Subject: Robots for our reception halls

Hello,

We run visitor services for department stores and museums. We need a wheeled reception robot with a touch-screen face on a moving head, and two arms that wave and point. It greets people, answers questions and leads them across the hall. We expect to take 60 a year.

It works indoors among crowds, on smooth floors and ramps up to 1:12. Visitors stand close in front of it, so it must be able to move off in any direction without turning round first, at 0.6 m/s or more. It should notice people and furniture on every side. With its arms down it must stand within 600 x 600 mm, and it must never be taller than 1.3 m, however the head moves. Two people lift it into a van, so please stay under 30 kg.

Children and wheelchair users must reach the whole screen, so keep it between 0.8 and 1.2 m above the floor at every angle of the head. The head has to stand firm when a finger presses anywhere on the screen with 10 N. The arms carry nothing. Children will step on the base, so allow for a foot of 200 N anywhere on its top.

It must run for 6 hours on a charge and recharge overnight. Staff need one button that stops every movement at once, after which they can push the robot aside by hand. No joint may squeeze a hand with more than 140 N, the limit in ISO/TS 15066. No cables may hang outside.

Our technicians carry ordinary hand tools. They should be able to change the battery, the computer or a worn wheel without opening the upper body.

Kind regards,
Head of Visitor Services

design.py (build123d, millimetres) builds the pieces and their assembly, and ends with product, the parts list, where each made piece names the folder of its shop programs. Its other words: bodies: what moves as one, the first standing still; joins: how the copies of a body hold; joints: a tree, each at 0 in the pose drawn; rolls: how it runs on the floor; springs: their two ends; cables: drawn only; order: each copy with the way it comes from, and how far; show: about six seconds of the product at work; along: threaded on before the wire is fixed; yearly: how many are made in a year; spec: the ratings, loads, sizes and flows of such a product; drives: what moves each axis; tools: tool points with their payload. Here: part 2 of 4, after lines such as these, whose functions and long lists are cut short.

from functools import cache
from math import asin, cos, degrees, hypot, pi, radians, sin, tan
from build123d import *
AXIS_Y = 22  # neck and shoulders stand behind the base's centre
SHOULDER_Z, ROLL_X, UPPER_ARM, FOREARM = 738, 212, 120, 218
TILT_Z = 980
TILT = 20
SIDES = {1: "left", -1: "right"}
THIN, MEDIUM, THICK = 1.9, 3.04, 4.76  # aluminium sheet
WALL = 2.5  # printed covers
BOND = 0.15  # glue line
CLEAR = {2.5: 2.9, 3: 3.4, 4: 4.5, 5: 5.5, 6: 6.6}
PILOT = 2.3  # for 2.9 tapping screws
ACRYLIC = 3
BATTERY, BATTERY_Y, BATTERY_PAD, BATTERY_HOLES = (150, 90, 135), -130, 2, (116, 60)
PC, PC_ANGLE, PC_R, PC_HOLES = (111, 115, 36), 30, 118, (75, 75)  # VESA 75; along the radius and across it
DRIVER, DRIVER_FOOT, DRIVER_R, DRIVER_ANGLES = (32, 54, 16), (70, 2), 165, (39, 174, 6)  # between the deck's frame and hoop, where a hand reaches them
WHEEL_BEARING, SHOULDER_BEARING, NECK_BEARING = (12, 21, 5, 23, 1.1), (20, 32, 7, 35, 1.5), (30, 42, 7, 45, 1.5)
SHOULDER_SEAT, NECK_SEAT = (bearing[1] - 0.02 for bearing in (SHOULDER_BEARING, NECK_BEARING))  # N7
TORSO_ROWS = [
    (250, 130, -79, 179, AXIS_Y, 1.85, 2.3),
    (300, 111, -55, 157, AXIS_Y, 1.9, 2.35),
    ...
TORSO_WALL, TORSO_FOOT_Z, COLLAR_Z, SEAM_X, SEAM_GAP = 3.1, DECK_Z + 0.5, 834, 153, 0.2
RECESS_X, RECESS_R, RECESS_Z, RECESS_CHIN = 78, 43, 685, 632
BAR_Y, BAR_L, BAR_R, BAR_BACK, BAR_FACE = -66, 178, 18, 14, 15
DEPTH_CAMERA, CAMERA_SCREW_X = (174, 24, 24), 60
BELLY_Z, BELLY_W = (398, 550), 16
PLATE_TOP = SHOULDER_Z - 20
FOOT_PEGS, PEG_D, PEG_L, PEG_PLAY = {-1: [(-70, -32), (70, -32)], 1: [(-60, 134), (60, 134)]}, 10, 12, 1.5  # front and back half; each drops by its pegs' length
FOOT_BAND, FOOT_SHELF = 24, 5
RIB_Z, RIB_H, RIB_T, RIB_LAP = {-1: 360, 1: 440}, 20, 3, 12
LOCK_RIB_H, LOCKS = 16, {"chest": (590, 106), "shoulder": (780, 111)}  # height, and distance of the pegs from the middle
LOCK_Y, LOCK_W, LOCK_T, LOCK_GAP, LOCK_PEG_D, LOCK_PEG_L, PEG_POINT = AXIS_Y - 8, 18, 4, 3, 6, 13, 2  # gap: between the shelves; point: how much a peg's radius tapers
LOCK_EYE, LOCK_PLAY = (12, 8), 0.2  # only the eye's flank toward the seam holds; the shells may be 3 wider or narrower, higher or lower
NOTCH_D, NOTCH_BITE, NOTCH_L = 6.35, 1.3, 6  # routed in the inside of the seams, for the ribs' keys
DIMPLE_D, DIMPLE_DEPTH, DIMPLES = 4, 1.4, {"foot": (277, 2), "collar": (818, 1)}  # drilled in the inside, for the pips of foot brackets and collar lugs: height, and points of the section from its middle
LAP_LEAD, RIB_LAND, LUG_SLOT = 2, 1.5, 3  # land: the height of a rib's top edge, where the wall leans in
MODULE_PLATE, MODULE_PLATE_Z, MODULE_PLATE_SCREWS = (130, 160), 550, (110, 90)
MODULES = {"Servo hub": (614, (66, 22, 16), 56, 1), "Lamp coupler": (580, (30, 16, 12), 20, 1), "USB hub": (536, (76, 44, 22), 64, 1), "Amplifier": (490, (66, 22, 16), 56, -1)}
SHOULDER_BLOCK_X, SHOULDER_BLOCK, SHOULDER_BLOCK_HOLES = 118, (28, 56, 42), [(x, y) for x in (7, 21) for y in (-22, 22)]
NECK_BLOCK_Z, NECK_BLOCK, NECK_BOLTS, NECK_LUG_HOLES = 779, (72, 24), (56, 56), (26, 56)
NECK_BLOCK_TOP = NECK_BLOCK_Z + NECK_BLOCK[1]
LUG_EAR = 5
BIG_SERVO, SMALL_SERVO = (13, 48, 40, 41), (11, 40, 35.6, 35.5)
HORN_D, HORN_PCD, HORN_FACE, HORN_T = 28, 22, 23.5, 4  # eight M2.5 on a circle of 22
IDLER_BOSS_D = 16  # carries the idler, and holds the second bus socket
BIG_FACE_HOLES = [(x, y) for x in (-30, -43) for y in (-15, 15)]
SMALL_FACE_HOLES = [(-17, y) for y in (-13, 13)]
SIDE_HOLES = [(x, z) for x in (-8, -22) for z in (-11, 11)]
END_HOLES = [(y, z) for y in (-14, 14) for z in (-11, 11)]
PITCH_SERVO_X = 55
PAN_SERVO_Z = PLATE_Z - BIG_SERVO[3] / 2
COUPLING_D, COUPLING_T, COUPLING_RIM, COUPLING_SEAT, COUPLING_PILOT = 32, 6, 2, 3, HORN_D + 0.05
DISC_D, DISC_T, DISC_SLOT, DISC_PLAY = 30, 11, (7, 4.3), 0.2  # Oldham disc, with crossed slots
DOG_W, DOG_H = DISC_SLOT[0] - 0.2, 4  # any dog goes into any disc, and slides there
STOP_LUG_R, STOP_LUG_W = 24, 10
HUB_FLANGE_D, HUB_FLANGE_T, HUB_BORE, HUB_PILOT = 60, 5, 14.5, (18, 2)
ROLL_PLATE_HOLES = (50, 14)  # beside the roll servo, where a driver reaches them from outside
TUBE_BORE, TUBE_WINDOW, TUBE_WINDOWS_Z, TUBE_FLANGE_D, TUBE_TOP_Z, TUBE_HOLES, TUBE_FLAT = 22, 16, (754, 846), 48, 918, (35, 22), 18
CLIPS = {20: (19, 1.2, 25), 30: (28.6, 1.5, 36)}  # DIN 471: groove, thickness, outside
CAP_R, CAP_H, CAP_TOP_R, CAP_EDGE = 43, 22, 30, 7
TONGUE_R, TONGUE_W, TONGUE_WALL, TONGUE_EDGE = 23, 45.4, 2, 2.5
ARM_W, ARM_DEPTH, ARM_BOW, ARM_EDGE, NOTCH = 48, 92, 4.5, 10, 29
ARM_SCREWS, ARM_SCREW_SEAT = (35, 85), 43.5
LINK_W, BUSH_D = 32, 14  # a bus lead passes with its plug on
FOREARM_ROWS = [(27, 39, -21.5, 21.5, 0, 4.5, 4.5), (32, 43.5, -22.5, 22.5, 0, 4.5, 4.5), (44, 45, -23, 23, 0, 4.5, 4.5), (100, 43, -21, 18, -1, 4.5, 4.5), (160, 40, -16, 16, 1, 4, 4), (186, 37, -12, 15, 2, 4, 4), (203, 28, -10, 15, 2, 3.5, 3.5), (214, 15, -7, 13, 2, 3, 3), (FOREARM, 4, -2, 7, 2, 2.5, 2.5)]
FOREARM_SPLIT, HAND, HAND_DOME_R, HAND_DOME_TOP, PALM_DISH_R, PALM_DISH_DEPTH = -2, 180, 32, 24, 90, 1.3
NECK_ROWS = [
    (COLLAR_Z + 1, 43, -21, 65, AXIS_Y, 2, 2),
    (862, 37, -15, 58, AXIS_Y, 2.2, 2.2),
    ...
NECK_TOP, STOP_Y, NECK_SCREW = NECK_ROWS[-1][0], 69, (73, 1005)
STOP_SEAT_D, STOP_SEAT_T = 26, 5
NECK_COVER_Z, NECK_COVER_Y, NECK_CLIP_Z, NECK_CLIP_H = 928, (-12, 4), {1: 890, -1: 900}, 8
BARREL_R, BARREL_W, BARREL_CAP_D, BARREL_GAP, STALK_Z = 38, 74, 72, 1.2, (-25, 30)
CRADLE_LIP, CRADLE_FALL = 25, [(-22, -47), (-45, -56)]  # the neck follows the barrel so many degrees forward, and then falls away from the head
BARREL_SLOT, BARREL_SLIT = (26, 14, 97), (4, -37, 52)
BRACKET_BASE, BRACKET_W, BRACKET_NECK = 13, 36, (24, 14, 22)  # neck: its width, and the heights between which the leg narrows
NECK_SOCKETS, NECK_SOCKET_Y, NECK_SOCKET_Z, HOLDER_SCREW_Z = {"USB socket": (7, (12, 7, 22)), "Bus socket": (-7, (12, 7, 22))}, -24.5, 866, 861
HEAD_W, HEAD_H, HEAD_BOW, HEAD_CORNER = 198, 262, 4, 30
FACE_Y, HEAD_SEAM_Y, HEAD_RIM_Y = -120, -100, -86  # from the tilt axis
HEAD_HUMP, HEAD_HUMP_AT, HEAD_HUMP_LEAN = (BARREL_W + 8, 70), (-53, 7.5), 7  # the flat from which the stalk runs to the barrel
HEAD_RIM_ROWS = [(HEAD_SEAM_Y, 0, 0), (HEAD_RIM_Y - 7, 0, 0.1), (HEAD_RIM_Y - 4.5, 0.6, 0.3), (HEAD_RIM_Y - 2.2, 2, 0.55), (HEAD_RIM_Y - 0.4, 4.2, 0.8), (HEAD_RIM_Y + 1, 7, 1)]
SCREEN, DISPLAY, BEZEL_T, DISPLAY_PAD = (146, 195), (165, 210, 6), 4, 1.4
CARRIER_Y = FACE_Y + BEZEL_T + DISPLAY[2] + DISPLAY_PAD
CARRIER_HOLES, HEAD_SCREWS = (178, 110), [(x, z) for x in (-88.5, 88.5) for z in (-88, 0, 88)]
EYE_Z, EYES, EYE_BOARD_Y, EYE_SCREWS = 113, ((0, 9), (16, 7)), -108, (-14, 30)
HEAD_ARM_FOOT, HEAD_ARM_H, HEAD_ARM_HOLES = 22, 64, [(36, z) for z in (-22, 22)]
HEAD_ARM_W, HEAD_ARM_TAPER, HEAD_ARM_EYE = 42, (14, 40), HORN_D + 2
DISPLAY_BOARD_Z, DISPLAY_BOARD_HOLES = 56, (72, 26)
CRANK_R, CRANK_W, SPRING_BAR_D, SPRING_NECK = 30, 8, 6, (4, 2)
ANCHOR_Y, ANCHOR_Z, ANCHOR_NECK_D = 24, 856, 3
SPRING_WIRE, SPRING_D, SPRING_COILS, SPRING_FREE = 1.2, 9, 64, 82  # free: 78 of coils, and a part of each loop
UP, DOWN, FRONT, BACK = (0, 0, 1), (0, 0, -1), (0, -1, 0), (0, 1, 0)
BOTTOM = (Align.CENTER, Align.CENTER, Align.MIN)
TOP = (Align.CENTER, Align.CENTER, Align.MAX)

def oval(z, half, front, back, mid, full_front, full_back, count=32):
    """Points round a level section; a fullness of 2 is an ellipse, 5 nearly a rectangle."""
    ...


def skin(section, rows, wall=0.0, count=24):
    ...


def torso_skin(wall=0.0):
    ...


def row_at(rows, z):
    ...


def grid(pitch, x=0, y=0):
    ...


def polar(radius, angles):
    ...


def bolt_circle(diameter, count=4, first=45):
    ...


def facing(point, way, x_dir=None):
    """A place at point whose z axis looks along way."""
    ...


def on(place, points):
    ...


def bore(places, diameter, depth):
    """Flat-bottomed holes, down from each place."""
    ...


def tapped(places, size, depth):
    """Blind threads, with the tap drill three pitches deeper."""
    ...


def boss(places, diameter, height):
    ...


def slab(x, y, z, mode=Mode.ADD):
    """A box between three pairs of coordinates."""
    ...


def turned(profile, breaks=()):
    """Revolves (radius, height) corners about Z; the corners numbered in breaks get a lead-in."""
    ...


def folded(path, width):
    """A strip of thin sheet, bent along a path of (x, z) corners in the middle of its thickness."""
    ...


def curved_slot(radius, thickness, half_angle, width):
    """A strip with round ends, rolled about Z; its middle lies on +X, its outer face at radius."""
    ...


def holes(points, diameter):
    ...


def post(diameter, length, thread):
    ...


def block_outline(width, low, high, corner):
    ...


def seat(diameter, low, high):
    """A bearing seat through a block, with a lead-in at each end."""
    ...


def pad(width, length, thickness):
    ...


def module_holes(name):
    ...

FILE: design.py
def make_module_plate():
    with BuildPart() as plate:
        with BuildSketch():
            RectangleRounded(*MODULE_PLATE, 8)
            holes(grid(MODULE_PLATE_SCREWS), CLEAR[4])
            holes([(x, z - MODULE_PLATE_Z) for name, (z, *_) in MODULES.items() for x, _ in module_holes(name)], CLEAR[3])
        extrude(amount=THIN)
    return plate.part


SHOULDER_BLOCK_LOW, SHOULDER_BLOCK_THREAD, NECK_BLOCK_THREAD = PLATE_TOP - SHOULDER_Z, 10, 9
SHOULDER_BLOCK_TAPS = [facing((y, SHOULDER_BLOCK_LOW, x), (0, -1, 0)) for x, y in SHOULDER_BLOCK_HOLES]


def make_shoulder_block():
    length, width, height = SHOULDER_BLOCK
    with BuildPart() as block:
        extrude(block_outline(width, SHOULDER_BLOCK_LOW, SHOULDER_BLOCK_LOW + height, 3), length)
        seat(SHOULDER_SEAT, 0, length)
        tapped(SHOULDER_BLOCK_TAPS, 4, SHOULDER_BLOCK_THREAD)
    return block.part


def make_neck_block():
    width, height = NECK_BLOCK
    with BuildPart() as block:
        extrude(block_outline(width, -width / 2, width / 2, 8), height)
        seat(NECK_SEAT, 0, height)
        bore(on(Pos(0, 0, height), grid(NECK_BOLTS)), CLEAR[4], height)
        tapped(on(Pos(0, 0, height), grid(NECK_LUG_HOLES)), 4, NECK_BLOCK_THREAD)
    return block.part


SPACER_D, SPACER_BORE, SPACER_L = 10, 5, NECK_BLOCK_Z - PLATE_TOP


def make_neck_spacer():
    with BuildPart() as spacer:
        turned([(SPACER_BORE / 2, 0), (SPACER_D / 2, 0), (SPACER_D / 2, SPACER_L), (SPACER_BORE / 2, SPACER_L)], (1, 2))
    return spacer.part


COUPLING_HEAD_D, COUPLING_L = 5, COUPLING_T + DISC_T + 2 * DISC_PLAY  # from the horn to the hub


def coupling_outline():
    with BuildSketch() as outline:
        Circle(COUPLING_D / 2)
        Rectangle(STOP_LUG_W, STOP_LUG_R + 1, align=(Align.CENTER, Align.MIN))
        fillet([v for v in outline.vertices() if abs(abs(v.X) - STOP_LUG_W / 2) < 1e-3 and v.Y < COUPLING_D / 2], 5)
        Circle(STOP_LUG_R, mode=Mode.INTERSECT)
    return outline.sketch


def make_coupling():
    """Its rim centres it on a servo's horn, and its dog drives a hub through an Oldham disc, which slides where the two axes differ.
    Its lug meets the shoulder plate before a hand can wind the cables up."""
    with BuildPart() as coupling:
        extrude(Pos(0, 0, -COUPLING_RIM) * coupling_outline(), COUPLING_RIM + COUPLING_T + DOG_H)
        for side in SIDES:
            slab((-COUPLING_D, COUPLING_D), (side * DOG_W / 2, side * COUPLING_D), (COUPLING_T, COUPLING_T + DOG_H), Mode.SUBTRACT)
        bore([Pos()], COUPLING_PILOT, COUPLING_RIM)
        chamfer(coupling.faces().sort_by(Axis.Z)[0].inner_wires()[0].edges(), 0.3)
        bore(on(Pos(0, 0, COUPLING_T), bolt_circle(HORN_PCD)), CLEAR[2.5], COUPLING_T)
        bore(on(Pos(0, 0, COUPLING_T), bolt_circle(HORN_PCD)), COUPLING_HEAD_D, COUPLING_T - COUPLING_SEAT)
    return coupling.part


def shaft_profile(step, bearing, first, last, flange_d, top):
    """Outline of a hub, from its tip: journal with a circlip groove before the first bearing, collar behind the last, flange."""
    r, (groove, clip, _) = bearing[0] / 2, CLIPS[bearing[0]]
    collar, flange = r + 2, top - HUB_FLANGE_T
    return [(0, step - DOG_H), (r, step - DOG_H), (r, first - clip - 0.1), (groove / 2, first - clip - 0.1), (groove / 2, first), (r, first), (r, last), (collar, last), (collar, flange), (flange_d / 2, flange), (flange_d / 2, top), (0, top)]


HUB_STEP = PITCH_SERVO_X + HORN_FACE + COUPLING_L
HUB_TOP = ROLL_X - BIG_SERVO[1] - THICK
HUB_BEARINGS = (SHOULDER_BLOCK_X - SHOULDER_BEARING[4], SHOULDER_BLOCK_X + SHOULDER_BLOCK[0] + SHOULDER_BEARING[4])
HUB_PROFILE = shaft_profile(HUB_STEP, SHOULDER_BEARING, *HUB_BEARINGS, HUB_FLANGE_D, HUB_TOP)
HUB_WINDOW_X, HUB_FLOOR, HUB_HEAD_D = HUB_STEP + 10.5, HUB_STEP + 2.5, 5.8
TUBE_STEP = PAN_SERVO_Z + HORN_FACE + COUPLING_L
TUBE_BEARINGS = (NECK_BLOCK_Z - NECK_BEARING[4], NECK_BLOCK_TOP + NECK_BEARING[4])
TUBE_PROFILE = shaft_profile(TUBE_STEP, NECK_BEARING, *TUBE_BEARINGS, TUBE_FLANGE_D, TUBE_TOP_Z)
TUBE_FLOOR, TUBE_MOUTH = TUBE_STEP + 10, 1
HUB_WINDOW_AT = facing((0, SHOULDER_BEARING[0] / 2, HUB_WINDOW_X), BACK)
TUBE_R, TUBE_COLLAR_R = NECK_BEARING[0] / 2, NECK_BEARING[0] / 2 + 2
TUBE_WINDOWS = [facing((0, TUBE_R, TUBE_WINDOWS_Z[0]), BACK), facing((0, -TUBE_COLLAR_R, TUBE_WINDOWS_Z[1]), FRONT)]
ANCHOR_AT, HOLDER_TAP = facing((0, TUBE_COLLAR_R, ANCHOR_Z), BACK), facing((0, -TUBE_COLLAR_R, HOLDER_SCREW_Z), FRONT)


def dog(step):
    """Leaves a dog across the tip of a shaft, for the Oldham disc."""
    for side in SIDES:
        slab((side * DOG_W / 2, side * DISC_D), (-DISC_D, DISC_D), (step - DOG_H, step), Mode.SUBTRACT)


def make_shoulder_hub():
    (pilot_d, pilot_l), pilot_end = HUB_PILOT, HUB_TOP + HUB_PILOT[1]
    with BuildPart() as hub:
        turned([*HUB_PROFILE[:-1], (pilot_d / 2, HUB_TOP), (pilot_d / 2, pilot_end), (0, pilot_end)], (1, 9, 10, -2))
        bore([Pos(0, 0, pilot_end)], HUB_BORE, HUB_TOP + pilot_l - HUB_FLOOR)
        bore([HUB_WINDOW_AT], BUSH_D, SHOULDER_BEARING[0] / 2)
        bore(on(Pos(0, 0, HUB_TOP), END_HOLES), HUB_HEAD_D, HUB_FLANGE_T)  # the heads of the roll plate's screws clock it here
        bore(on(Pos(0, 0, HUB_TOP), grid(ROLL_PLATE_HOLES)), 3, HUB_FLANGE_T)
        dog(HUB_STEP)
    return hub.part


def make_roll_plate():
    """Screwed to the roll servo on the bench, and to the hub from outside, once the arm's lead is plugged in through it."""
    with BuildPart() as plate:
        with BuildSketch():
            Circle(HUB_FLANGE_D / 2 + 0.5)
            Circle(HUB_PILOT[0] / 2 + 0.15, mode=Mode.SUBTRACT)
            holes(END_HOLES + grid(ROLL_PLATE_HOLES), CLEAR[3])
        extrude(amount=THICK)
    return plate.part


def make_neck_tube():
    with BuildPart() as tube:
        turned(TUBE_PROFILE, (1, -3, -2))
        bore([Pos(0, 0, TUBE_TOP_Z)], TUBE_BORE, TUBE_TOP_Z - TUBE_FLOOR)
        chamfer(tube.faces().sort_by(Axis.Z)[-1].inner_wires()[0].edges(), TUBE_MOUTH)  # the stop button's wires leave here
        bore(TUBE_WINDOWS, TUBE_WINDOW, TUBE_R - 2)
        bore([ANCHOR_AT], 4, TUBE_R - 2)
        bore([HOLDER_TAP], 3, TUBE_R - 2)
        bore(on(Pos(0, 0, TUBE_TOP_Z), grid(TUBE_HOLES)), 3, HUB_FLANGE_T)
        for way in (-1, 1):  # the head's leads pass in front, its spring behind
            slab((-TUBE_FLANGE_D, TUBE_FLANGE_D), (way * TUBE_FLAT, way * TUBE_FLANGE_D), (TUBE_TOP_Z - HUB_FLANGE_T, TUBE_TOP_Z), Mode.SUBTRACT)
        dog(TUBE_STEP)
    return tube.part


# ================================================================ torso covers
def recess_outline(grow=0.0):
    """The chest opening, on the XZ plane."""
    r, lean = RECESS_R + grow, 10
    corner = (RECESS_X + r * sin(radians(lean)), RECESS_Z - r * cos(radians(lean)))
    with BuildSketch(Plane.XZ) as outline:
        with BuildLine():
            Line((-RECESS_X, RECESS_Z + r), (RECESS_X, RECESS_Z + r))
            for side in SIDES:
                ThreePointArc((side * RECESS_X, RECESS_Z + r), (side * (RECESS_X + r), RECESS_Z), (side * corner[0], corner[1]))
            ThreePointArc(corner, (0, RECESS_CHIN - grow), (-corner[0], corner[1]))
        make_face()
    return outline.sketch


def belly_outline():
    with BuildSketch(Plane.XZ) as outline:
        with Locations((0, sum(BELLY_Z) / 2)):
            SlotOverall(BELLY_Z[1] - BELLY_Z[0], BELLY_W, rotation=90)
    return outline.sketch


def notches(way, where):
    """On the seam's face, at both ends of a rib; z points out of that half."""
    z = LOCKS[where][0] + LOCK_RIB_H / 2
    below, half, above = (row_at(TORSO_ROWS, z + step)[1] for step in (-1, 0, 1))
    centre = Vector(half, 0, z) - Vector(2, 0, below - above).normalized() * (TORSO_WALL - NOTCH_BITE + NOTCH_D / 2)
    return [facing((side * centre.X, AXIS_Y + way * SEAM_GAP, centre.Z), (0, -way, 0)) for side in SIDES]


def dimples(way, where):
    """Two places on the inside of a half; z points away from the wall, the same way at both."""
    z, apart = DIMPLES[where]
    below, ring, above = (oval(*row_at(TORSO_ROWS, z + step)) for step in (-1, 0, 1))
    middle = len(ring) * (2 - way) // 4
    pair = (middle - apart, middle + apart - 1)
    inward = [(above[k] - below[k]).cross(ring[k + 1] - ring[k - 1]).normalized() for k in pair]
    return [facing(ring[k] + normal * TORSO_WALL, inward[0] + inward[1]) for k, normal in zip(pair, inward)]


def pips(way, where):
    boss([p * Pos(0, 0, 2 * BOND - DIMPLE_DEPTH) for p in dimples(way, where)], DIMPLE_D - 2 * BOND, DIMPLE_DEPTH + 2)


def pointed_pegs(places, diameter, length):
    """Down from each place."""
    r = diameter / 2
    with BuildPart() as peg:
        turned([(0, 0), (r, 0), (r, 1.5 * PEG_POINT - length), (r - PEG_POINT, -length), (0, -length)])
    with Locations(*places):
        add(peg.part)


def torso_half(way):
    """way: -1 the front, 1 the back. All that is bonded into it and locks has its notches or dimples"""
    with BuildPart() as half:
        slab((-SEAM_X, SEAM_X), (AXIS_Y + way * SEAM_GAP, AXIS_Y + way * 200), (TORSO_FOOT_Z, COLLAR_Z))
        add(torso_skin(), mode=Mode.INTERSECT)
        add(torso_skin(TORSO_WALL), mode=Mode.SUBTRACT)
        bore([p for where in LOCKS for p in notches(way, where)], NOTCH_D, NOTCH_L)
        bore([p * Pos(0, 0, 2) for where in DIMPLES for p in dimples(way, where)], DIMPLE_D, DIMPLE_DEPTH + 2)
    return half.part


def make_torso_front():
    with BuildPart() as front:
        add(torso_half(-1))
        extrude(recess_outline(), 150, dir=(0, -1, 0), mode=Mode.SUBTRACT)
        extrude(belly_outline(), 150, dir=(0, -1, 0), mode=Mode.SUBTRACT)
    return front.part


def make_torso_back():
    return torso_half(1)


def collar_lug(way):
    """Bonded inside the collar, and screwed to the neck block through the neck's opening"""
    with BuildPart() as lug:
        slab((-20, 20), (AXIS_Y + way * 21, AXIS_Y + way * 58), (NECK_BLOCK_TOP, COLLAR_Z - 5))
        add(torso_skin(TORSO_WALL + BOND), mode=Mode.INTERSECT)
        bore([Pos(0, AXIS_Y, COLLAR_Z)], 78, COLLAR_Z - NECK_BLOCK_TOP - LUG_EAR)
        bore([Pos(0, AXIS_Y, COLLAR_Z)], NECK_BEARING[3] + 2 + LUG_SLOT, COLLAR_Z - NECK_BLOCK_TOP)
        with BuildSketch(Plane.XY.offset(NECK_BLOCK_TOP)), Locations(*grid(NECK_LUG_HOLES, 0, AXIS_Y)):
            SlotCenterToCenter(LUG_SLOT, CLEAR[4], rotation=90)
        extrude(amount=LUG_EAR, mode=Mode.SUBTRACT)
        pips(way, "collar")
    return lug.part


def make_front_collar_lug():
    return collar_lug(-1)


def make_back_collar_lug():
    return collar_lug(1)


def foot_bracket(way):
    """Bonded inside the foot; two pegs drop into the deck's frame, and the collar screws keep them there"""
    (x, y), low = FOOT_PEGS[way][1], TORSO_FOOT_Z + 0.5
    across, outward = (-x - 9, x + 9), (y - way * 8, y + way * 80)
    with BuildPart() as bracket:
        slab(across, outward, (low, low + FOOT_BAND))
        add(torso_skin(TORSO_WALL + 4), mode=Mode.SUBTRACT)
        slab(across, outward, (low, low + FOOT_SHELF))
        add(torso_skin(TORSO_WALL + BOND), mode=Mode.INTERSECT)
        pointed_pegs(on(Pos(0, 0, low), FOOT_PEGS[way]), PEG_D, PEG_L)
        pips(way, "foot")
    return bracket.part


def make_front_foot_bracket():
    return foot_bracket(-1)


def make_back_foot_bracket():
    return foot_bracket(1)


def waist_rib(way):
    """Bonded inside one half of the waist; its ends, which are sloped to find their way, lap behind the other half and keep the seams flush"""
    with BuildPart() as rib:
        for z in (RIB_Z[way], RIB_Z[way] + RIB_H):  # the slopes lean with the wall, and leave the ends blunt from top to bottom
            width = row_at(TORSO_ROWS, z)[1] - TORSO_WALL
            half = [(width - LAP_LEAD, -way * RIB_LAP), (width, -way * RIB_LAP / 3), (width, way * 200)]
            with BuildSketch(Plane.XY.offset(z)), Locations((0, AXIS_Y)):
                Polygon(*half, *[(-x, y) for x, y in reversed(half)], align=None)
        loft(ruled=True)
        add(torso_skin(TORSO_WALL + BOND), mode=Mode.INTERSECT)
        add(torso_skin(TORSO_WALL + BOND + RIB_T), mode=Mode.SUBTRACT)
    return rib.part


def make_front_waist_rib():
    return waist_rib(-1)


def make_back_waist_rib():
    return waist_rib(1)


def lock_rib(way, where):
    """Bonded inside one half. Its keys set it in the seam's notches. As the back half drops, its pegs drop into the front half's eyes and lock both seams"""
    low, x = LOCKS[where]
    shelf = low + (LOCK_T + LOCK_GAP) * (way > 0)
    seam, pegs = AXIS_Y + way * SEAM_GAP, [(side * x, LOCK_Y) for side in SIDES]
    with BuildPart() as rib:
        slab((-SEAM_X, SEAM_X), (seam, AXIS_Y + way * 200), (low, low + LOCK_RIB_H))
        add(torso_skin(TORSO_WALL + BOND + RIB_T), mode=Mode.SUBTRACT)
        if where == "shoulder":  # the wall leans far in here, and the top edge is cut back to a land
            mouth = section(torso_skin(TORSO_WALL + BOND + RIB_T), Plane.XY.offset(low + LOCK_RIB_H - RIB_LAND), mode=Mode.PRIVATE)
            extrude(mouth, 2 * RIB_LAND, both=True, mode=Mode.SUBTRACT)
        for side in SIDES:
            slab((side * (x - LOCK_W / 2), side * SEAM_X), (seam, AXIS_Y + way * 20), (shelf, shelf + LOCK_T))
        add(torso_skin(TORSO_WALL + BOND), mode=Mode.INTERSECT)
        boss([p * Pos(0, 0, BOND - NOTCH_L) for p in notches(way, where)], NOTCH_D - 2 * BOND, NOTCH_L - 2 * BOND)
        if way > 0:
            for peg_x, _ in pegs:
                slab((peg_x - LOCK_PEG_D / 2 - 1, peg_x + LOCK_PEG_D / 2 + 1), (LOCK_Y - LOCK_PEG_D / 2 - 1, seam), (shelf, shelf + LOCK_T))
            pointed_pegs(on(Pos(0, 0, shelf), pegs), LOCK_PEG_D, LOCK_PEG_L)
        else:
            with BuildSketch(Pos(0, LOCK_PEG_D / 2 + LOCK_PLAY, shelf)), Locations(*pegs):
                RectangleRounded(*LOCK_EYE, 2, align=(Align.CENTER, Align.MAX))
            extrude(amount=LOCK_T, mode=Mode.SUBTRACT)
    return rib.part


def make_front_chest_rib():
    return lock_rib(-1, "chest")


def make_back_chest_rib():
    return lock_rib(1, "chest")


def make_front_shoulder_rib():
    return lock_rib(-1, "shoulder")


def make_back_shoulder_rib():
    return lock_rib(1, "shoulder")


BAR = Pos(0, BAR_Y, RECESS_Z)
BAR_SCREWS = [BAR * facing((side * CAMERA_SCREW_X, BAR_BACK + WALL, 0), (0, 1, 0)) for side in SIDES]
BAR_CABLE = facing((0, BAR_BACK + WALL, 0), (0, 1, 0))


def make_chest_liner():
    half, high = BAR_L / 2 + 0.7, BAR_R + 1
    with BuildPart() as room:
        add(torso_skin(TORSO_WALL + WALL))
        slab((-half - 19, half + 19), (-150, BAR_Y + BAR_BACK + WALL), (RECESS_Z - high - 4, RECESS_Z + high + 4), Mode.SUBTRACT)
        slab((-half + 10, half - 10), (-150, BAR_Y), (RECESS_CHIN + 8, RECESS_Z + RECESS_R - 3), Mode.SUBTRACT)
    with BuildPart() as flange:
        extrude(recess_outline(8), 150, dir=(0, -1, 0))
        add(torso_skin(TORSO_WALL + BOND), mode=Mode.INTERSECT)
    with BuildPart() as liner:
        extrude(recess_outline(-0.4), 150, dir=(0, -1, 0))
        add(torso_skin(), mode=Mode.INTERSECT)
        add(flange.part)
        add(room.part, mode=Mode.SUBTRACT)
        with Locations(*[BAR * Pos(side * half, 0, 0) for side in SIDES]):
            Sphere(BAR_R - 0.5, rotation=(0, 90, 0))  # ears
        slab((-half, half), (-150, BAR_Y + BAR_BACK), (RECESS_Z - high, RECESS_Z + high), Mode.SUBTRACT)
        with BuildSketch(Plane.YZ):  # brow and chin
            with Locations((BAR_Y, RECESS_Z)):
                Polygon((-9, -high - 1), (-9, high + 1), (-26, high + 15), (-26, -high - 32), align=None)
        extrude(amount=half - 1, both=True, mode=Mode.SUBTRACT)
        bore(BAR_SCREWS, CLEAR[3], WALL)
        bore([BAR * BAR_CABLE], 14, WALL)
    return liner.part


def make_camera_barrel():
    length, depth, height = DEPTH_CAMERA
    with BuildPart() as barrel:
        with BuildSketch(Plane.YZ) as section:
            with Locations(((BAR_BACK - BAR_FACE) / 2, 0)):
                Rectangle(BAR_BACK + BAR_FACE, 2 * BAR_R)
            fillet(section.vertices(), 5)
        extrude(amount=BAR_L / 2, both=True)
        slab((-length / 2, BAR_L), (-depth / 2 - 1.3, depth / 2), (-height / 2 - 0.3, height / 2 + 0.3), Mode.SUBTRACT)
        with BuildSketch(Plane.XZ):
            SlotOverall(length - 4, height - 2)
            with Locations((0, height / 2), (0, -height / 2)):
                RectangleRounded(7, 11, 2, mode=Mode.SUBTRACT)
        extrude(amount=BAR_FACE, mode=Mode.SUBTRACT)
        bore([facing((side * CAMERA_SCREW_X, BAR_BACK, 0), (0, 1, 0)) for side in SIDES], CLEAR[3], 4)
        bore([BAR_CABLE], 14, 6)
    return barrel.part


BELLY_ARC = Edge.make_three_point_arc(*[(0, row_at(TORSO_ROWS, z)[2] + 0.3, z) for z in (BELLY_Z[0] + BELLY_W / 2 + 1, sum(BELLY_Z) / 2, BELLY_Z[1] - BELLY_W / 2 - 1)])
BELLY_R, BELLY_ANGLE = BELLY_ARC.radius + ACRYLIC, degrees(BELLY_ARC.length / BELLY_ARC.radius / 2)
BELLY = facing(BELLY_ARC.arc_center, (1, 0, 0), BELLY_ARC @ 0.5 - BELLY_ARC.arc_center)


def make_belly_strip():
    return curved_slot(BELLY_R, ACRYLIC, BELLY_ANGLE, BELLY_W - 2 * BOND)


# ================================================================ arms
HORN_SCREWS = bolt_circle(HORN_PCD)
KNUCKLE_SCREW = BIG_FACE_HOLES[1]


def make_knuckle_half():
    """Upper half of the shoulder cap and its tongue, about the roll axis; turned over, it is the lower half."""
    start = SEAM_X + 1 - ROLL_X
    with BuildPart() as knuckle:
        for wall, mode in ((0, Mode.ADD), (TONGUE_WALL, Mode.SUBTRACT)):
            with BuildPart(mode=mode):
                with BuildSketch() as dome:
                    with BuildLine():
                        crown = SagittaArc((start, CAP_R - 1.3 * wall), (start + CAP_H - wall, CAP_TOP_R - wall), 2)
                        Polyline(crown @ 1, (start + CAP_H - wall, 0), (start, 0), crown @ 0)
                    make_face()
                    fillet(dome.vertices().sort_by_distance(crown @ 1)[0], CAP_EDGE - wall)
                revolve(axis=Axis.X)
                with BuildPart() as tongue:
                    with BuildSketch(Plane.XZ):
                        Circle(TONGUE_R - wall)
                        Rectangle(-start - 5, 2 * (TONGUE_R - wall), align=(Align.MAX, Align.CENTER))
                    extrude(amount=TONGUE_W / 2 - wall, both=True)
                    if not wall:
                        fillet(tongue.edges().filter_by(lambda e: abs(e.center().Y) > 20 and e.center().X > start + 6), TONGUE_EDGE)
        for way in (-1, 1):
            x, z = KNUCKLE_SCREW
            boss([facing((x, way * BIG_SERVO[3] / 2, z), (0, way, 0))], 8, 1)
            bore([facing((x, way * TONGUE_W / 2, z), (0, way, 0))], CLEAR[3], 3)
        bore([facing((0, TONGUE_W, 0), (0, 1, 0))], HORN_D + 1.5, 2 * TONGUE_W)
        slab((-100, 100), (-100, 100), (-100, SEAM_GAP / 2), Mode.SUBTRACT)
    return knuckle.part


LINK_FACE = HORN_FACE + MEDIUM
ARM_SCREW_POINTS = [(ARM_BOW * 0.8, UPPER_ARM / 2 - down) for down in ARM_SCREWS]


def make_arm_link():
    """Carries the upper arm from the roll servo to the elbow servo"""
    with BuildPart() as link:
        with BuildSketch():
            SlotCenterToCenter(UPPER_ARM, LINK_W, rotation=90)
            for end in (-UPPER_ARM / 2, UPPER_ARM / 2):
                holes([(x, y + end) for x, y in HORN_SCREWS], CLEAR[2.5])
                holes([(0, end)], BUSH_D)
            holes(ARM_SCREW_POINTS, 3)
            holes([(0, 0)], CLEAR[4])
        extrude(amount=MEDIUM)
    return link.part


def make_arm_spacer():
    """Ties an arm's two links into one fork, which keeps the idlers on their servos"""
    return post(SPACER_D, 2 * HORN_FACE, 4)


def make_upper_arm_half():
    """About the arm's middle, with its cheek toward +z; all four halves are alike."""
    spine = Edge.make_three_point_arc((0, UPPER_ARM / 2), (ARM_BOW, 0), (0, -UPPER_ARM / 2))
    waist = UPPER_ARM / 2 - NOTCH
    with BuildPart() as room:
        with BuildSketch():
            SlotArc(spine, ARM_W - 2 * WALL)
        extrude(amount=ARM_DEPTH / 2 - WALL)
        fillet(room.edges().group_by(Axis.Z)[-1], ARM_EDGE - WALL)
    with BuildPart() as half:
        with BuildSketch():
            SlotArc(spine, ARM_W)
        extrude(amount=ARM_DEPTH / 2)
        fillet(half.edges().group_by(Axis.Z)[-1], ARM_EDGE)
        add(room.part, mode=Mode.SUBTRACT)
        for way in (-1, 1):  # the fork at each end
            slab((-ARM_W, ARM_W), (way * waist, way * UPPER_ARM), (0, HORN_FACE + 0.3), Mode.SUBTRACT)
        slab((-ARM_W, ARM_W), (-UPPER_ARM, UPPER_ARM), (0, SEAM_GAP), Mode.SUBTRACT)
        boss(on(Pos(0, 0, LINK_FACE), ARM_SCREW_POINTS), 10, ARM_DEPTH / 2 - LINK_FACE - 1)
        bore(on(Pos(0, 0, ARM_DEPTH / 2), ARM_SCREW_POINTS), 6.2, ARM_DEPTH / 2 - ARM_SCREW_SEAT)
        bore(on(Pos(0, 0, ARM_DEPTH / 2), ARM_SCREW_POINTS), CLEAR[3], ARM_DEPTH / 2)
    return half.part


FOREARM_SCREW_SEAT = SMALL_SERVO[3] / 2 + 2.5
PALM_SCREW = facing((-10, 0, -HAND), (-1, 0, 0))


@cache
def forearm_shell():
    """About the elbow, hanging down, with the back of the hand toward +x."""
    hang, top = facing((0, 0, 0), (0, 0, -1), (0, -1, 0)), FOREARM_ROWS[0][0]
    dome = (HAND_DOME_TOP - HAND_DOME_R, 0, -HAND)
    palm = -row_at(FOREARM_ROWS, HAND)[3]
    with BuildPart() as shell:
        for wall, mode in ((0, Mode.ADD), (TONGUE_WALL, Mode.SUBTRACT)):
            with BuildPart(mode=mode):
                with BuildPart():
                    add(hang * skin(oval, FOREARM_ROWS[:-1] if wall else FOREARM_ROWS, wall * 1.2, 36))
                    if wall:
                        slab((-50, 50), (-50, 50), (0, -top - wall), Mode.SUBTRACT)
                with BuildPart():
                    with Locations(dome):
                        Sphere(HAND_DOME_R - wall, rotation=(0, 90, 0))
                    slab((-60, 5), (-50, 50), (0, -300), Mode.SUBTRACT)
                with BuildPart() as tongue:
                    with BuildSketch(Plane.XZ):
                        Circle(TONGUE_R - 2 - wall)
                        Rectangle(2 * (TONGUE_R - 2 - wall), top + 1 + 8 * wall, align=(Align.CENTER, Align.MAX))
                    extrude(amount=TONGUE_W / 2 - wall, both=True)
                    if not wall:
                        fillet(tongue.edges().filter_by(lambda e: abs(e.center().Y) > 20 and e.center().Z > -top), TONGUE_EDGE)
        with Locations((palm - PALM_DISH_R + PALM_DISH_DEPTH, 0, -HAND)):
            Sphere(PALM_DISH_R, mode=Mode.SUBTRACT)
        for way in (-1, 1):
            seats = [facing((y, way * SMALL_SERVO[3] / 2, x), (0, way, 0)) for x, y in SMALL_FACE_HOLES]
            boss(seats, 9, 4)
            bore([p * Pos(0, 0, 8) for p in seats], 6.2, 8 + SMALL_SERVO[3] / 2 - FOREARM_SCREW_SEAT)
            bore([p * Pos(0, 0, 8) for p in seats], CLEAR[3], 8)
        bore([facing((0, TONGUE_W, 0), (0, 1, 0))], HORN_D + 1.5, 2 * TONGUE_W)
        boss([facing((palm + 2, 0, -HAND), (1, 0, 0))], 9, HAND_DOME_TOP - palm - 3.5)
        bore([PALM_SCREW * Pos(0, 0, 10)], 6, 10)
        bore([PALM_SCREW], CLEAR[3], FOREARM_SPLIT - PALM_SCREW.position.X)
        bore([PALM_SCREW], PILOT, 22)
    return shell.part


def forearm_half(way):
    with BuildPart() as half:
        add(forearm_shell())
        slab((FOREARM_SPLIT, way * 60), (-60, 60), (40, -FOREARM - 10), Mode.INTERSECT)
    return half.part


def make_forearm_outer():
    return forearm_half(1)


def make_forearm_inner():
    return forearm_half(-1)


# ================================================================ neck and head
TILT_AXIS = Pos(0, AXIS_Y, TILT_Z)
BRACKET_LEG, BRACKET_AXIS = HORN_FACE + THIN, TILT_Z - TUBE_TOP_Z
BRACKET_PATH = [(BRACKET_LEG - BRACKET_BASE, THIN / 2), (BRACKET_LEG - THIN / 2, THIN / 2), (BRACKET_LEG - THIN / 2, BRACKET_AXIS + HORN_D / 2)]
BRACKET_HOLES = [facing((x, y, 0), DOWN) for x, y in grid(TUBE_HOLES) if x > 0]
NECK_SCREW_SEAT, COVER_HOLE_D, COVER_PORT_D = 4, 3.2, 6.5
COVER_HOLES, COVER_PORTS = ([facing((BRACKET_LEG, side * y, NECK_COVER_Z - TUBE_TOP_Z), (1, 0, 0)) for y in NECK_COVER_Y] for side in SIDES)

def make_tilt_bracket():
    """Two stand on the neck tube, and reach through slits in the head's barrel to the tilt servo's horn and idler"""
    neck, low, high = BRACKET_NECK
    half = [(BRACKET_W / 2, 0), (BRACKET_W / 2, low), (neck / 2, high), (neck / 2, BRACKET_AXIS)]
    with BuildPart() as bracket:
        folded(BRACKET_PATH, BRACKET_W)
        with BuildSketch(Plane.YZ):
            Polygon(*half, *[(-y, z) for y, z in reversed(half)], align=None)
            with Locations((0, BRACKET_AXIS)):
                Circle(HORN_D / 2)
            holes([(y, BRACKET_AXIS + z) for y, z in HORN_SCREWS], CLEAR[2.5])
        extrude(amount=BRACKET_LEG, mode=Mode.INTERSECT)
        bore(BRACKET_HOLES, CLEAR[3], THIN)
        bore(COVER_HOLES, COVER_HOLE_D, THIN)
        bore(COVER_PORTS, COVER_PORT_D, THIN)  # the left cover's screws and their driver pass
    return bracket.part


HOLDER_SEAT = HOLDER_TAP * Pos(0, 0, WALL)


def make_socket_holder():
    """A saddle on the neck tube for the sockets in which the leads from below end; the head is plugged in here once it is on"""
    top, front = NECK_SOCKET_Z + 16, NECK_SOCKET_Y - 5
    with BuildPart() as holder:
        with BuildSketch(Plane.XY.offset(NECK_SOCKET_Z)), Locations((0, front)):
            RectangleRounded(29.5, 18, 2, align=(Align.CENTER, Align.MIN))
        extrude(amount=top - NECK_SOCKET_Z)
        slab((-4, 4), (0, HOLDER_SEAT.position.Y), (HOLDER_SCREW_Z - 4, NECK_SOCKET_Z))
        bore([Pos(0, 0, top)], 2 * TUBE_COLLAR_R, top - HOLDER_SCREW_Z + 4)
        for x, (width, depth, _) in NECK_SOCKETS.values():
            with Locations((x, NECK_SOCKET_Y, NECK_SOCKET_Z)):
                Box(width + 2 * BOND, depth + 2 * BOND, top - NECK_SOCKET_Z, align=BOTTOM, mode=Mode.SUBTRACT)
        bore([HOLDER_SEAT], CLEAR[3], 2 * WALL)
    return holder.part


def neck_clip(side):
    """A saddle from the cover's wall to the neck tube, with two fingers that snap round the tube"""
    r, z = TUBE_COLLAR_R + 0.05, NECK_CLIP_Z[side]
    with BuildPart() as clip:
        with BuildSketch(Plane.XY.offset(z)), Locations((0, AXIS_Y)):
            Circle(r + 2)
            with Locations((side * 27, 0)):
                Rectangle(40, 40)
            Circle(r, mode=Mode.SUBTRACT)
            with Locations((-side * 20, 0)):
                Rectangle(40, 2 * (TUBE_COLLAR_R - 0.7), mode=Mode.SUBTRACT)
                Rectangle(25, 60, mode=Mode.SUBTRACT)
        extrude(amount=NECK_CLIP_H)
        add(skin(oval, NECK_ROWS, WALL / 2, 30), mode=Mode.INTERSECT)
    return clip.part


def cradle(wall=0.0):
    """What the neck gives up in front of the barrel, so that the nodding head stays a finger's width off; with wall, the inside of that face."""
    lip = polar(BARREL_R + BARREL_GAP, [270 - CRADLE_LIP])[0]
    with BuildSketch(Plane.YZ) as section:
        with Locations((AXIS_Y, TILT_Z)):
            Polygon((0, 0), (CRADLE_FALL[-1][0], 0), *reversed(CRADLE_FALL), lip, align=None)
        if wall:
            offset(amount=wall, kind=Kind.INTERSECTION)
    return section.sketch


NAPE_BOSS_D, NAPE_BOSS_H = 9, 35


def neck_cover(side):
    """The left half is screwed to the tilt bracket from inside and carries the stop button; the right half closes on it."""
    nape, stop = facing((0, *NECK_SCREW), (side, 0, 0)), Pos(0, STOP_Y, NECK_TOP - STOP_SEAT_T)
    with BuildPart() as cover:
        add(skin(oval, NECK_ROWS, 0, 30))
        with BuildPart(mode=Mode.SUBTRACT):
            add(skin(oval, [(COLLAR_Z - 3, 44, -22, 66, AXIS_Y, 2, 2), *NECK_ROWS[1:-1]], WALL))
            extrude(cradle(WALL), 60, both=True, mode=Mode.SUBTRACT)
        with BuildPart():  # the nape screw's boss ends inside the wall, and joins it all round
            boss([nape], NAPE_BOSS_D, NAPE_BOSS_H)
            add(skin(oval, NECK_ROWS, WALL / 2, 30), mode=Mode.INTERSECT)
        extrude(cradle(), 60, both=True, mode=Mode.SUBTRACT)
        bore([TILT_AXIS * facing((60, 0, 0), (1, 0, 0), FRONT)], 2 * (BARREL_R + BARREL_GAP), 120)
        slab((0, -side * 60), (-60, 120), (COLLAR_Z - 10, NECK_TOP + 10), Mode.SUBTRACT)
        add(neck_clip(side))
        if side > 0:
            seats = [Pos(0, AXIS_Y, TUBE_TOP_Z) * p for p in COVER_HOLES]
            with BuildPart():  # the screws' bosses end inside the wall
                boss(seats, 8, 11)
                add(skin(oval, NECK_ROWS, WALL / 2, 30), mode=Mode.INTERSECT)
            bore([p * Rot(180, 0, 0) for p in seats], PILOT, 7)
            bore([nape * Rot(180, 0, 0)], PILOT, 12)
            boss([stop], STOP_SEAT_D, STOP_SEAT_T)
            bore([stop], STOP_SEAT_D, 3)
            bore([stop * Pos(0, 0, STOP_SEAT_T)], 16.4, STOP_SEAT_T)  # 16 mm push button
        else:
            bore([stop * Pos(0, 0, STOP_SEAT_T)], STOP_SEAT_D + 0.6, 2 * STOP_SEAT_T)
            bore([nape * Pos(0, 0, 50)], 6, 50 - NECK_SCREW_SEAT)
            bore([nape * Pos(0, 0, 50)], CLEAR[3], 50)
    return cover.part


def make_neck_cover_left():
    return neck_cover(1)


def make_neck_cover_right():
    return neck_cover(-1)


def head_outline(y, inset=0.0, width=HEAD_W, height=HEAD_H, bow=HEAD_BOW, corner=HEAD_CORNER):
    """A rectangle with bowed sides and round corners, square to Y."""
    a, b = width / 2 - inset, height / 2 - inset
    corners = [(i * (a - bow), j * (b - bow)) for i, j in ((1, 1), (-1, 1), (-1, -1), (1, -1))]
    with BuildSketch(Plane.XZ.offset(-y)) as outline:
        with BuildLine():
            for k, middle in enumerate(((0, b), (-a, 0), (0, -b), (a, 0))):
                ThreePointArc(corners[k], middle, corners[(k + 1) % 4])
        make_face()
        fillet(outline.vertices(), corner - inset)
    return outline.sketch


def from_behind(y, points):
    return [facing((x, y, z), (0, 1, 0)) for x, z in points]


def make_head_bezel():
    inside = FACE_Y + BEZEL_T
    with BuildPart() as bezel:
        extrude(head_outline(FACE_Y), HEAD_SEAM_Y - FACE_Y, dir=(0, 1, 0))
        fillet(bezel.edges().group_by(Axis.Y)[0], 7)
        chamfer(bezel.edges().group_by(Axis.Y)[-1], 0.6)
        extrude(head_outline(inside, WALL), 30, dir=(0, 1, 0), mode=Mode.SUBTRACT)
        for y, grow in ((FACE_Y, 5), (inside - 1, 0), (inside, 0)):
            with BuildSketch(Plane.XZ.offset(-y)):
                RectangleRounded(SCREEN[0] + grow, SCREEN[1] + grow, 5 + grow / 2)
        loft(ruled=True, mode=Mode.SUBTRACT)
        for y, height in ((FACE_Y, 19), (FACE_Y + 2.5, 12)):  # the dish round camera and microphone
            with BuildSketch(Plane.XZ.offset(-y)):
                with Locations((EYES[1][0] / 2, EYE_Z)):
                    SlotCenterToCenter(EYES[1][0], height)
        loft(mode=Mode.SUBTRACT)
        for x, diameter in EYES:
            bore(from_behind(inside, [(x, EYE_Z)]), diameter, BEZEL_T)
        with BuildSketch(Plane.XZ.offset(-inside)):  # ribs that locate the display
            with Locations(*grid((DISPLAY[0] + 3, 55))):
                Rectangle(2, 20)
            with Locations(*grid((110, DISPLAY[1] + 3))):
                Rectangle(20, 2)
        extrude(amount=-5)
        for points, top, depth in ((grid(CARRIER_HOLES), CARRIER_Y, 9), (HEAD_SCREWS, HEAD_SEAM_Y, 11), ([(x, EYE_Z) for x in EYE_SCREWS], EYE_BOARD_Y, 9)):
            boss(from_behind(inside, points), 7.5, top - inside)
            bore(from_behind(top, points), PILOT, depth)
    return bezel.part


HEAD_SCREW_SEAT = HEAD_SEAM_Y + 3
HEAD_WELL_D, HEAD_WELL_H = 9, 20
CAP_RECESS, CAP_SLEEVE, CAP_HOLE, CAP_BARB, CAP_RAMP = 2, 5.5, 36, 0.7, 30
PRY_NOTCH, PRY_ANGLE = (9, 8, CAP_RECESS + 1.5), 205
PRY_NOTCHES = [Rot(PRY_ANGLE, 0, 0) * facing((side * BARREL_W / 2, BARREL_CAP_D / 2, 0), (side, 0, 0), BACK) for side in SIDES]


def barrel_opening(x, width, first, last):
    with BuildSketch(Plane.YZ.offset(x)) as sector:
        Polygon((0, 0), *polar(2 * BARREL_R, [270 + first, 270 + (first + last) / 2, 270 + last]), align=None)
        Circle(BARREL_R + 1, mode=Mode.INTERSECT)
    extrude(sector.sketch, width / 2, both=True, mode=Mode.SUBTRACT)


def head_back_sections(wall):
    """From the seam over the rim to the hump, so far under the outside."""
    hump = Pos(0, *HEAD_HUMP_AT) * Rot(-HEAD_HUMP_LEAN, 0, 0)
    rim = [head_outline(y - wall * lean, wall + inset) for y, inset, lean in HEAD_RIM_ROWS]
    return [*rim, hump * head_outline(-wall, wall, *HEAD_HUMP, 0.5, 16)]


def make_head_back():
    """The barrel is closed: the slot for spring and leads never leaves the neck, and the brackets' slits are too narrow for a finger."""
    low, high = STALK_Z
    with BuildPart() as back:
        for wall, mode in ((0, Mode.ADD), (WALL, Mode.SUBTRACT)):
            with BuildPart(mode=mode):
                loft(head_back_sections(wall), ruled=True)
                with BuildSketch(Plane.YZ):
                    Circle(BARREL_R - wall)
                    with Locations((0, low + wall)):
                        Rectangle(12 - HEAD_HUMP_AT[0], high - low - 2 * wall, align=(Align.MAX, Align.MIN))
                extrude(amount=BARREL_W / 2 - wall * 1.6, both=True)
        barrel_opening(0, *BARREL_SLOT)
        for side in SIDES:
            barrel_opening(side * (BRACKET_LEG - THIN / 2), *BARREL_SLIT)
        with Locations(*PRY_NOTCHES):  # a blade gets under the cap's rim here, low on the stalk
            Box(PRY_NOTCH[0] + 3, PRY_NOTCH[1] + 3, PRY_NOTCH[2] + 2, align=TOP)
            Box(*PRY_NOTCH, align=TOP, mode=Mode.SUBTRACT)
        boss([facing((side * (BARREL_W / 2 - CAP_RECESS), 0, 0), (-side, 0, 0)) for side in SIDES], CAP_HOLE + 4, CAP_SLEEVE)
        bore([facing((BARREL_W, 0, 0), (1, 0, 0))], CAP_HOLE, 2 * BARREL_W)
        bore([facing((side * BARREL_W / 2, 0, 0), (side, 0, 0)) for side in SIDES], BARREL_CAP_D + 0.5, CAP_RECESS)
        with BuildPart():  # the screws' wells end inside the sloping wall, and join it all round
            boss(from_behind(HEAD_SEAM_Y, HEAD_SCREWS), HEAD_WELL_D, HEAD_WELL_H)
            loft(head_back_sections(WALL / 2), ruled=True, mode=Mode.INTERSECT)
        bore(from_behind(HEAD_SCREW_SEAT + 30, HEAD_SCREWS), 6, 30)
        bore(from_behind(HEAD_SCREW_SEAT, HEAD_SCREWS), CLEAR[3], 5)
    return back.part


def make_tilt_cap():
    """Hides the horn screws; six fingers snap behind the sleeve in the barrel's side wall, and their sloping backs let go again."""
    r, finger, catch = BARREL_CAP_D / 2, CAP_HOLE / 2 - 0.15, 0.15 - CAP_SLEEVE
    barb, crest = finger + CAP_BARB, catch - CAP_BARB / tan(radians(CAP_RAMP))
    with BuildPart() as cap:
        with BuildSketch(Plane.XZ):
            with BuildLine():
                crown = TangentArc((0, CAP_RECESS + 2), (r, CAP_RECESS - 0.3), tangent=(1, 0))
                Polyline(crown @ 1, (r, 0), (finger, 0), (finger, catch), (barb, crest), (barb, crest - 0.2), (finger - 0.3, crest - 1.7), (finger - 1.1, crest - 1.7), (finger - 1.1, 1.5), (0, 1.5), crown @ 0)
            make_face()
        revolve(axis=Axis.Z)
        with PolarLocations(17, 6):
            Box(6, 10, 12, align=TOP, mode=Mode.SUBTRACT)
    return cap.part


HEAD_ARM_SCREWS = [(side * x, z) for side in SIDES for x, z in HEAD_ARM_HOLES]


def make_head_carrier():
    """Presses the display into the bezel and takes the head's arms"""
    with BuildPart() as carrier:
        with BuildSketch():
            RectangleRounded(DISPLAY[0] - 4, 160, 6)
            with Locations(*grid((0, CARRIER_HOLES[1]))):
                RectangleRounded(CARRIER_HOLES[0] + 10, 14, 3)
            holes(grid(CARRIER_HOLES), CLEAR[3])
            holes(HEAD_ARM_SCREWS + grid(DISPLAY_BOARD_HOLES, 0, DISPLAY_BOARD_Z), 3)
            RectangleRounded(36, 50, 6, mode=Mode.SUBTRACT)
            with Locations((0, -56)):
                RectangleRounded(90, 28, 6, mode=Mode.SUBTRACT)
        extrude(amount=MEDIUM)
    return carrier.part


def make_display_pad():
    return pad(14, 150, 2)


HEAD_ARM_X, HEAD_ARM_L = BIG_SERVO[3] / 2, -CARRIER_Y - MEDIUM
HEAD_ARM_PATH = [(HEAD_ARM_FOOT, THIN / 2), (THIN / 2, THIN / 2), (THIN / 2, HEAD_ARM_L + CRANK_R + CRANK_W / 2)]


def make_head_arm():
    """From the carrier to a face of the tilt servo, which nods with the head, and on round its horn to the spring's bar"""
    half = [(HEAD_ARM_H / 2, 0), (HEAD_ARM_H / 2, HEAD_ARM_TAPER[0]), (HEAD_ARM_W / 2, HEAD_ARM_TAPER[1]), (HEAD_ARM_W / 2, HEAD_ARM_L)]
    with BuildPart() as arm:
        folded(HEAD_ARM_PATH, HEAD_ARM_H)
        with BuildSketch(Plane.YZ):
            Polygon(*half, *[(-y, z) for y, z in reversed(half)], align=None)
            with Locations((0, HEAD_ARM_L)):
                Circle(HEAD_ARM_W / 2)
            SlotCenterPoint((0, HEAD_ARM_L + CRANK_R / 2), (0, HEAD_ARM_L + CRANK_R), CRANK_W)
            holes([(0, HEAD_ARM_L)], HEAD_ARM_EYE)
            holes([(y, HEAD_ARM_L + x) for x, y in BIG_FACE_HOLES] + [(0, HEAD_ARM_L + CRANK_R)], CLEAR[3])
        extrude(amount=HEAD_ARM_FOOT, mode=Mode.INTERSECT)
        bore([Pos(x - HEAD_ARM_X, z, THIN) for x, z in HEAD_ARM_HOLES], CLEAR[3], THIN)
    return arm.part


SPRING_BAR_L, SPRING_BAR_THREAD = 2 * HEAD_ARM_X, 7.5


def make_spring_bar():
    """Joins the tails of the head's arms; the spring's upper hook lies in its neck"""
    r, (neck_d, neck_w), middle = SPRING_BAR_D / 2, SPRING_NECK, SPRING_BAR_L / 2
    neck = [(r, middle - neck_w / 2), (neck_d / 2, middle - neck_w / 2), (neck_d / 2, middle + neck_w / 2), (r, middle + neck_w / 2)]
    with BuildPart() as bar:
        turned([(0, 0), (r, 0), *neck, (r, SPRING_BAR_L), (0, SPRING_BAR_L)], (1, -2))
        tapped([Pos(0, 0, SPRING_BAR_L), Rot(180, 0, 0)], 3, SPRING_BAR_THREAD)
    return bar.part


SPRING_LOW, SPRING_HIGH = Vector(0, AXIS_Y + ANCHOR_Y, ANCHOR_Z), (TILT_AXIS * Rot(-TILT, 0, 0) * Pos(0, CRANK_R, 0)).position
SPRING_L = round((SPRING_HIGH - SPRING_LOW).length - SPRING_BAR_D - SPRING_WIRE / 4, 1)


def make_head_spring():
    """Pulls the tails down with 23 to 40 N, of which 9 are its initial tension; its hooks see 620 to 1060 MPa.
    The servo feels 0.2 of the head's 0.95 N m, and the head stays up without power"""
    return make_sleeve(SPRING_D - 2 * SPRING_WIRE, SPRING_D, 0, SPRING_L)


# ================================================================ bought parts, to their catalogue sizes
HEADS = {  # diameter and height of the head, by standard and size
    "ISO4762": {2.5: (4.5, 2.5), 3: (5.5, 3), 4: (7, 4), 5: (8.5, 5)},
    "ISO7380": {3: (5.7, 1.65), 4: (7.6, 2.2), 5: (9.5, 2.75)},
    "TAPPING": {2.9: (5.5, 2.4)},
}

# width, depth, and length along the lead; no plug fits another socket of its unit that carries a different voltage
PLUG, USB_PLUG, ANGLED_PLUG, USB_C_PLUG = (9, 7, 5), (15, 8, 28), (14, 22, 10), (11, 6, 18)  # servo bus and 5 V signals, 3 A; USB
XT60_PLUG, XT30_PLUG, BARREL_PLUG, ANGLED_BARREL = (16, 9, 24), (10, 5, 16), (10, 10, 28), (10, 22, 10)  # 30 A, 15 A; 5.5 x 2.5 barrel, 5 A
VH_PLUG, MINIFIT_PLUG, XH3_PLUG, XH4_PLUG = (8, 10, 10), (10, 6, 11), (10, 5, 6), (12.5, 5, 6)  # JST VH, 10 A; Molex Mini-Fit, 9 A; JST XH, three and four poles


def plug_row(way, points, along=(1, 0, 0), size=PLUG):
    return {name: (facing(point, way, along), size) for name, point in points.items()}


PLUGS = {  # where the leads plug into each unit
    "Battery": plug_row((-1, 0, 0), {"out": (64, 33, BATTERY[2] + 4)}, BACK, XT60_PLUG),
    "Converter": plug_row(UP, {"in": (-12, 33, 32)}, size=XT30_PLUG) | plug_row(UP, {"out": (-12, -31, 32)}, size=XT60_PLUG),
    "Motor driver": {name: (Pos(0, y, DRIVER[2]), size) for name, y, size in (("power", -18, VH_PLUG), ("signal", 0, XH3_PLUG), ("motor", 18, MINIFIT_PLUG))},
    "Gearmotor": plug_row(BACK, {"motor": (0, 21, -90)}, size=MINIFIT_PLUG) | plug_row(BACK, {"encoder": (0, 16.5, -108)}, size=XH4_PLUG),
    "Speaker": plug_row(UP, {"in": (0, 0, 30)}),
    "Scanner": plug_row(BACK, {"USB": (0, 25, 8)}),
    "Ranger": plug_row((-1, 0, 0), {"in": (-24, 0, -11)}, BACK) | plug_row((1, 0, 0), {"out": (24, 0, -11)}, BACK),
    "Computer": {port: (Pos(17 * k - 16.5, PC[1] / 2 + 10, 10), ANGLED_PLUG if k else ANGLED_BARREL) for k, port in enumerate(("power", "hub", "head", "audio"))},
    "USB hub": {port: (facing((18 * k - 27, -22, 11), FRONT, (1, 0, 0)), USB_PLUG if k else BARREL_PLUG) for k, port in enumerate(("power", "scanner", "host", "control"))}
    | plug_row((1, 0, 0), {"servos": (38, 10, 11), "camera": (38, -10, 11)}, BACK, USB_PLUG),
    "Amplifier": {port: (facing((16 * k - 24, -11, 8), FRONT, (1, 0, 0)), VH_PLUG if port == "power" else PLUG) for k, port in enumerate(("audio", "left", "right", "power"))},
    "Lamp coupler": plug_row((-1, 0, 0), {"in": (-15, 0, 6)}, BACK) | plug_row(UP, {"out": (0, 0, 12)}),
    "Servo hub": plug_row((-1, 0, 0), {"power": (-33, 0, 8)}, BACK, XT60_PLUG)
    | plug_row((1, 0, 0), {"USB": (33, 0, 8)}, BACK, USB_PLUG)
    | plug_row(BACK, {port: (11 * k - 27.5, 11, 8) for k, port in enumerate(("right arm", "right pitch", "tilt", "pan", "left pitch", "left arm"))}),
    "USB socket": plug_row(UP, {"head": (0, 0, NECK_SOCKETS["USB socket"][1][2])}, size=USB_C_PLUG),
    "Bus socket": plug_row(UP, {"head": (0, 0, NECK_SOCKETS["Bus socket"][1][2])}),
    "Display board": plug_row(FRONT, {"USB": (-10, -13, 10), "panel": (10, -13, 10)}) | plug_row(BACK, {"camera": (-8, 13, 10)}),
}


def keyed(place, size, mode=Mode.ADD):
    """A plug's shape, down from place, with one corner left out as its key."""
    width, depth, length = size
    with BuildSketch(place) as outline:
        Rectangle(width, depth)
        with Locations((width / 2 - 1, depth / 2 - 0.5)):
            Rectangle(2, 1, mode=Mode.SUBTRACT)
    extrude(outline.sketch, -length, mode=mode)


def plugs(unit):
    """The unit's keyed plugs, drawn mated."""
    for place, (width, depth, length) in PLUGS[unit].values():
        keyed(place * Pos(0, 0, length), (width, depth, length + 1))


@cache
def make_screw(name):
    standard, size = name.split()
    d, length = map(float, size.lstrip("M").split("x"))
    with BuildPart() as screw:
        if standard == "ISO4026":
            turned([(0, -length), (0.38 * d, -length), (d / 2, 0.12 * d - length), (d / 2, 0), (0, 0)])
            top = 0
        elif standard == "ISO10642":
            turned([(0, -length), (0.38 * d, -length), (d / 2, 0.12 * d - length), (d / 2, -0.62 * d), (1.12 * d, 0), (0, 0)])
            top = 0
        else:
            head, top = HEADS[standard][d]
            crown = [(head / 2, top)] if standard == "ISO4762" else [(head / 2, 0.25 * top), (0.4 * head, 0.7 * top), (0.25 * head, top)]
            turned([(0, -length), (0.38 * d, -length), (d / 2, 0.12 * d - length), (d / 2, 0), (head / 2, 0), *crown, (0, top)])
        with BuildSketch(Plane.XY.offset(top)):
            RegularPolygon(0.28 * d, 6, major_radius=False)
        extrude(amount=-0.35 * d, mode=Mode.SUBTRACT)
    return screw.part


def make_sleeve(inside, outside, low, high):
    with BuildPart() as sleeve:
        turned([(inside / 2, low), (outside / 2, low), (outside / 2, high), (inside / 2, high)])
    return sleeve.part


def make_inner_ring(bearing):
    return make_sleeve(bearing[0], bearing[0] + 3.8, -bearing[2], 0)


def make_outer_ring(bearing):
    """With its seals; the flange lies under z = 0."""
    inside, outside, width, flange, lip = bearing
    r = inside / 2 + 1.95
    with BuildPart() as ring:
        turned([(r, 0.3 - width), (r + 1.2, 0.3 - width), (r + 1.2, -width), (outside / 2, -width), (outside / 2, -lip), (flange / 2, -lip), (flange / 2, 0), (r + 1.2, 0), (r + 1.2, -0.3), (r, -0.3)])
    return ring.part


def make_circlip(shaft):
    groove, thickness, outside = CLIPS[shaft]
    with BuildPart() as clip:
        with BuildSketch():
            Circle(outside / 2 - 0.8)
            Circle(groove / 2, mode=Mode.SUBTRACT)
            Rectangle(3, outside, align=(Align.CENTER, Align.MAX), mode=Mode.SUBTRACT)
        extrude(amount=-thickness)
    return clip.part


IDLER_SOCKET, TAIL_SOCKET = facing((0, 0, 0.2 - HORN_FACE), DOWN, (1, 0, 0)), facing((-BIG_SERVO[1], 0, 0), (-1, 0, 0), BACK)  # the bus comes in at one and goes on from the other


def servo_taps(size):
    _, tail, width, thickness = size
    faces = [facing((x, y, way * thickness / 2), (0, 0, way)) for way in (-1, 1) for x, y in (BIG_FACE_HOLES if size == BIG_SERVO else SMALL_FACE_HOLES)]
    if size != BIG_SERVO:
        return faces
    return faces + [facing((x, way * width / 2, z), (0, way, 0)) for way in (-1, 1) for x, z in SIDE_HOLES] + [facing((-tail, y, z), (-1, 0, 0)) for y, z in END_HOLES]


def make_servo_case(size):
    """Motor, spur train, encoder and driver; the output turns about Z and the case reaches toward -x."""
    nose, tail, width, thickness = size
    with BuildPart() as case:
        with BuildSketch() as outline:
            with Locations(((nose - tail) / 2, 0)):
                Rectangle(nose + tail, width)
            chamfer(outline.vertices().group_by(Axis.X)[-1], 8)
        extrude(amount=thickness / 2, both=True)
        bore([facing((0, 0, way * HORN_FACE), (0, 0, way)) for way in (-1, 1)], HORN_D + 1, HORN_T + 0.5)
        bore([Pos(0, 0, HORN_FACE)], 10.1, HORN_FACE)
        bore(servo_taps(size), 3, 4.5)
        boss([IDLER_SOCKET * Pos(0, 0, -8)], IDLER_BOSS_D, 8)
        for socket in (IDLER_SOCKET, TAIL_SOCKET) if size == BIG_SERVO else (IDLER_SOCKET,):
            keyed(socket, PLUG, Mode.SUBTRACT)
    return case.part


HORN_TAPS = on(Pos(0, 0, HORN_FACE), bolt_circle(HORN_PCD, 8))


def make_servo_output():
    back, r = HORN_FACE - HORN_T, HORN_D / 2
    with BuildPart() as output:
        turned([(0, HORN_FACE), (r, HORN_FACE), (r, back), (5, back), (5, 0.1), (0, 0.1)])
        bore(HORN_TAPS, 2.5, HORN_T)
    return output.part


def make_servo_idler():
    with BuildPart() as idler:
        add(make_sleeve(IDLER_BOSS_D + 0.1, HORN_D, HORN_FACE - HORN_T, HORN_FACE))
        bore(HORN_TAPS, 2.5, HORN_T)
    return idler.part
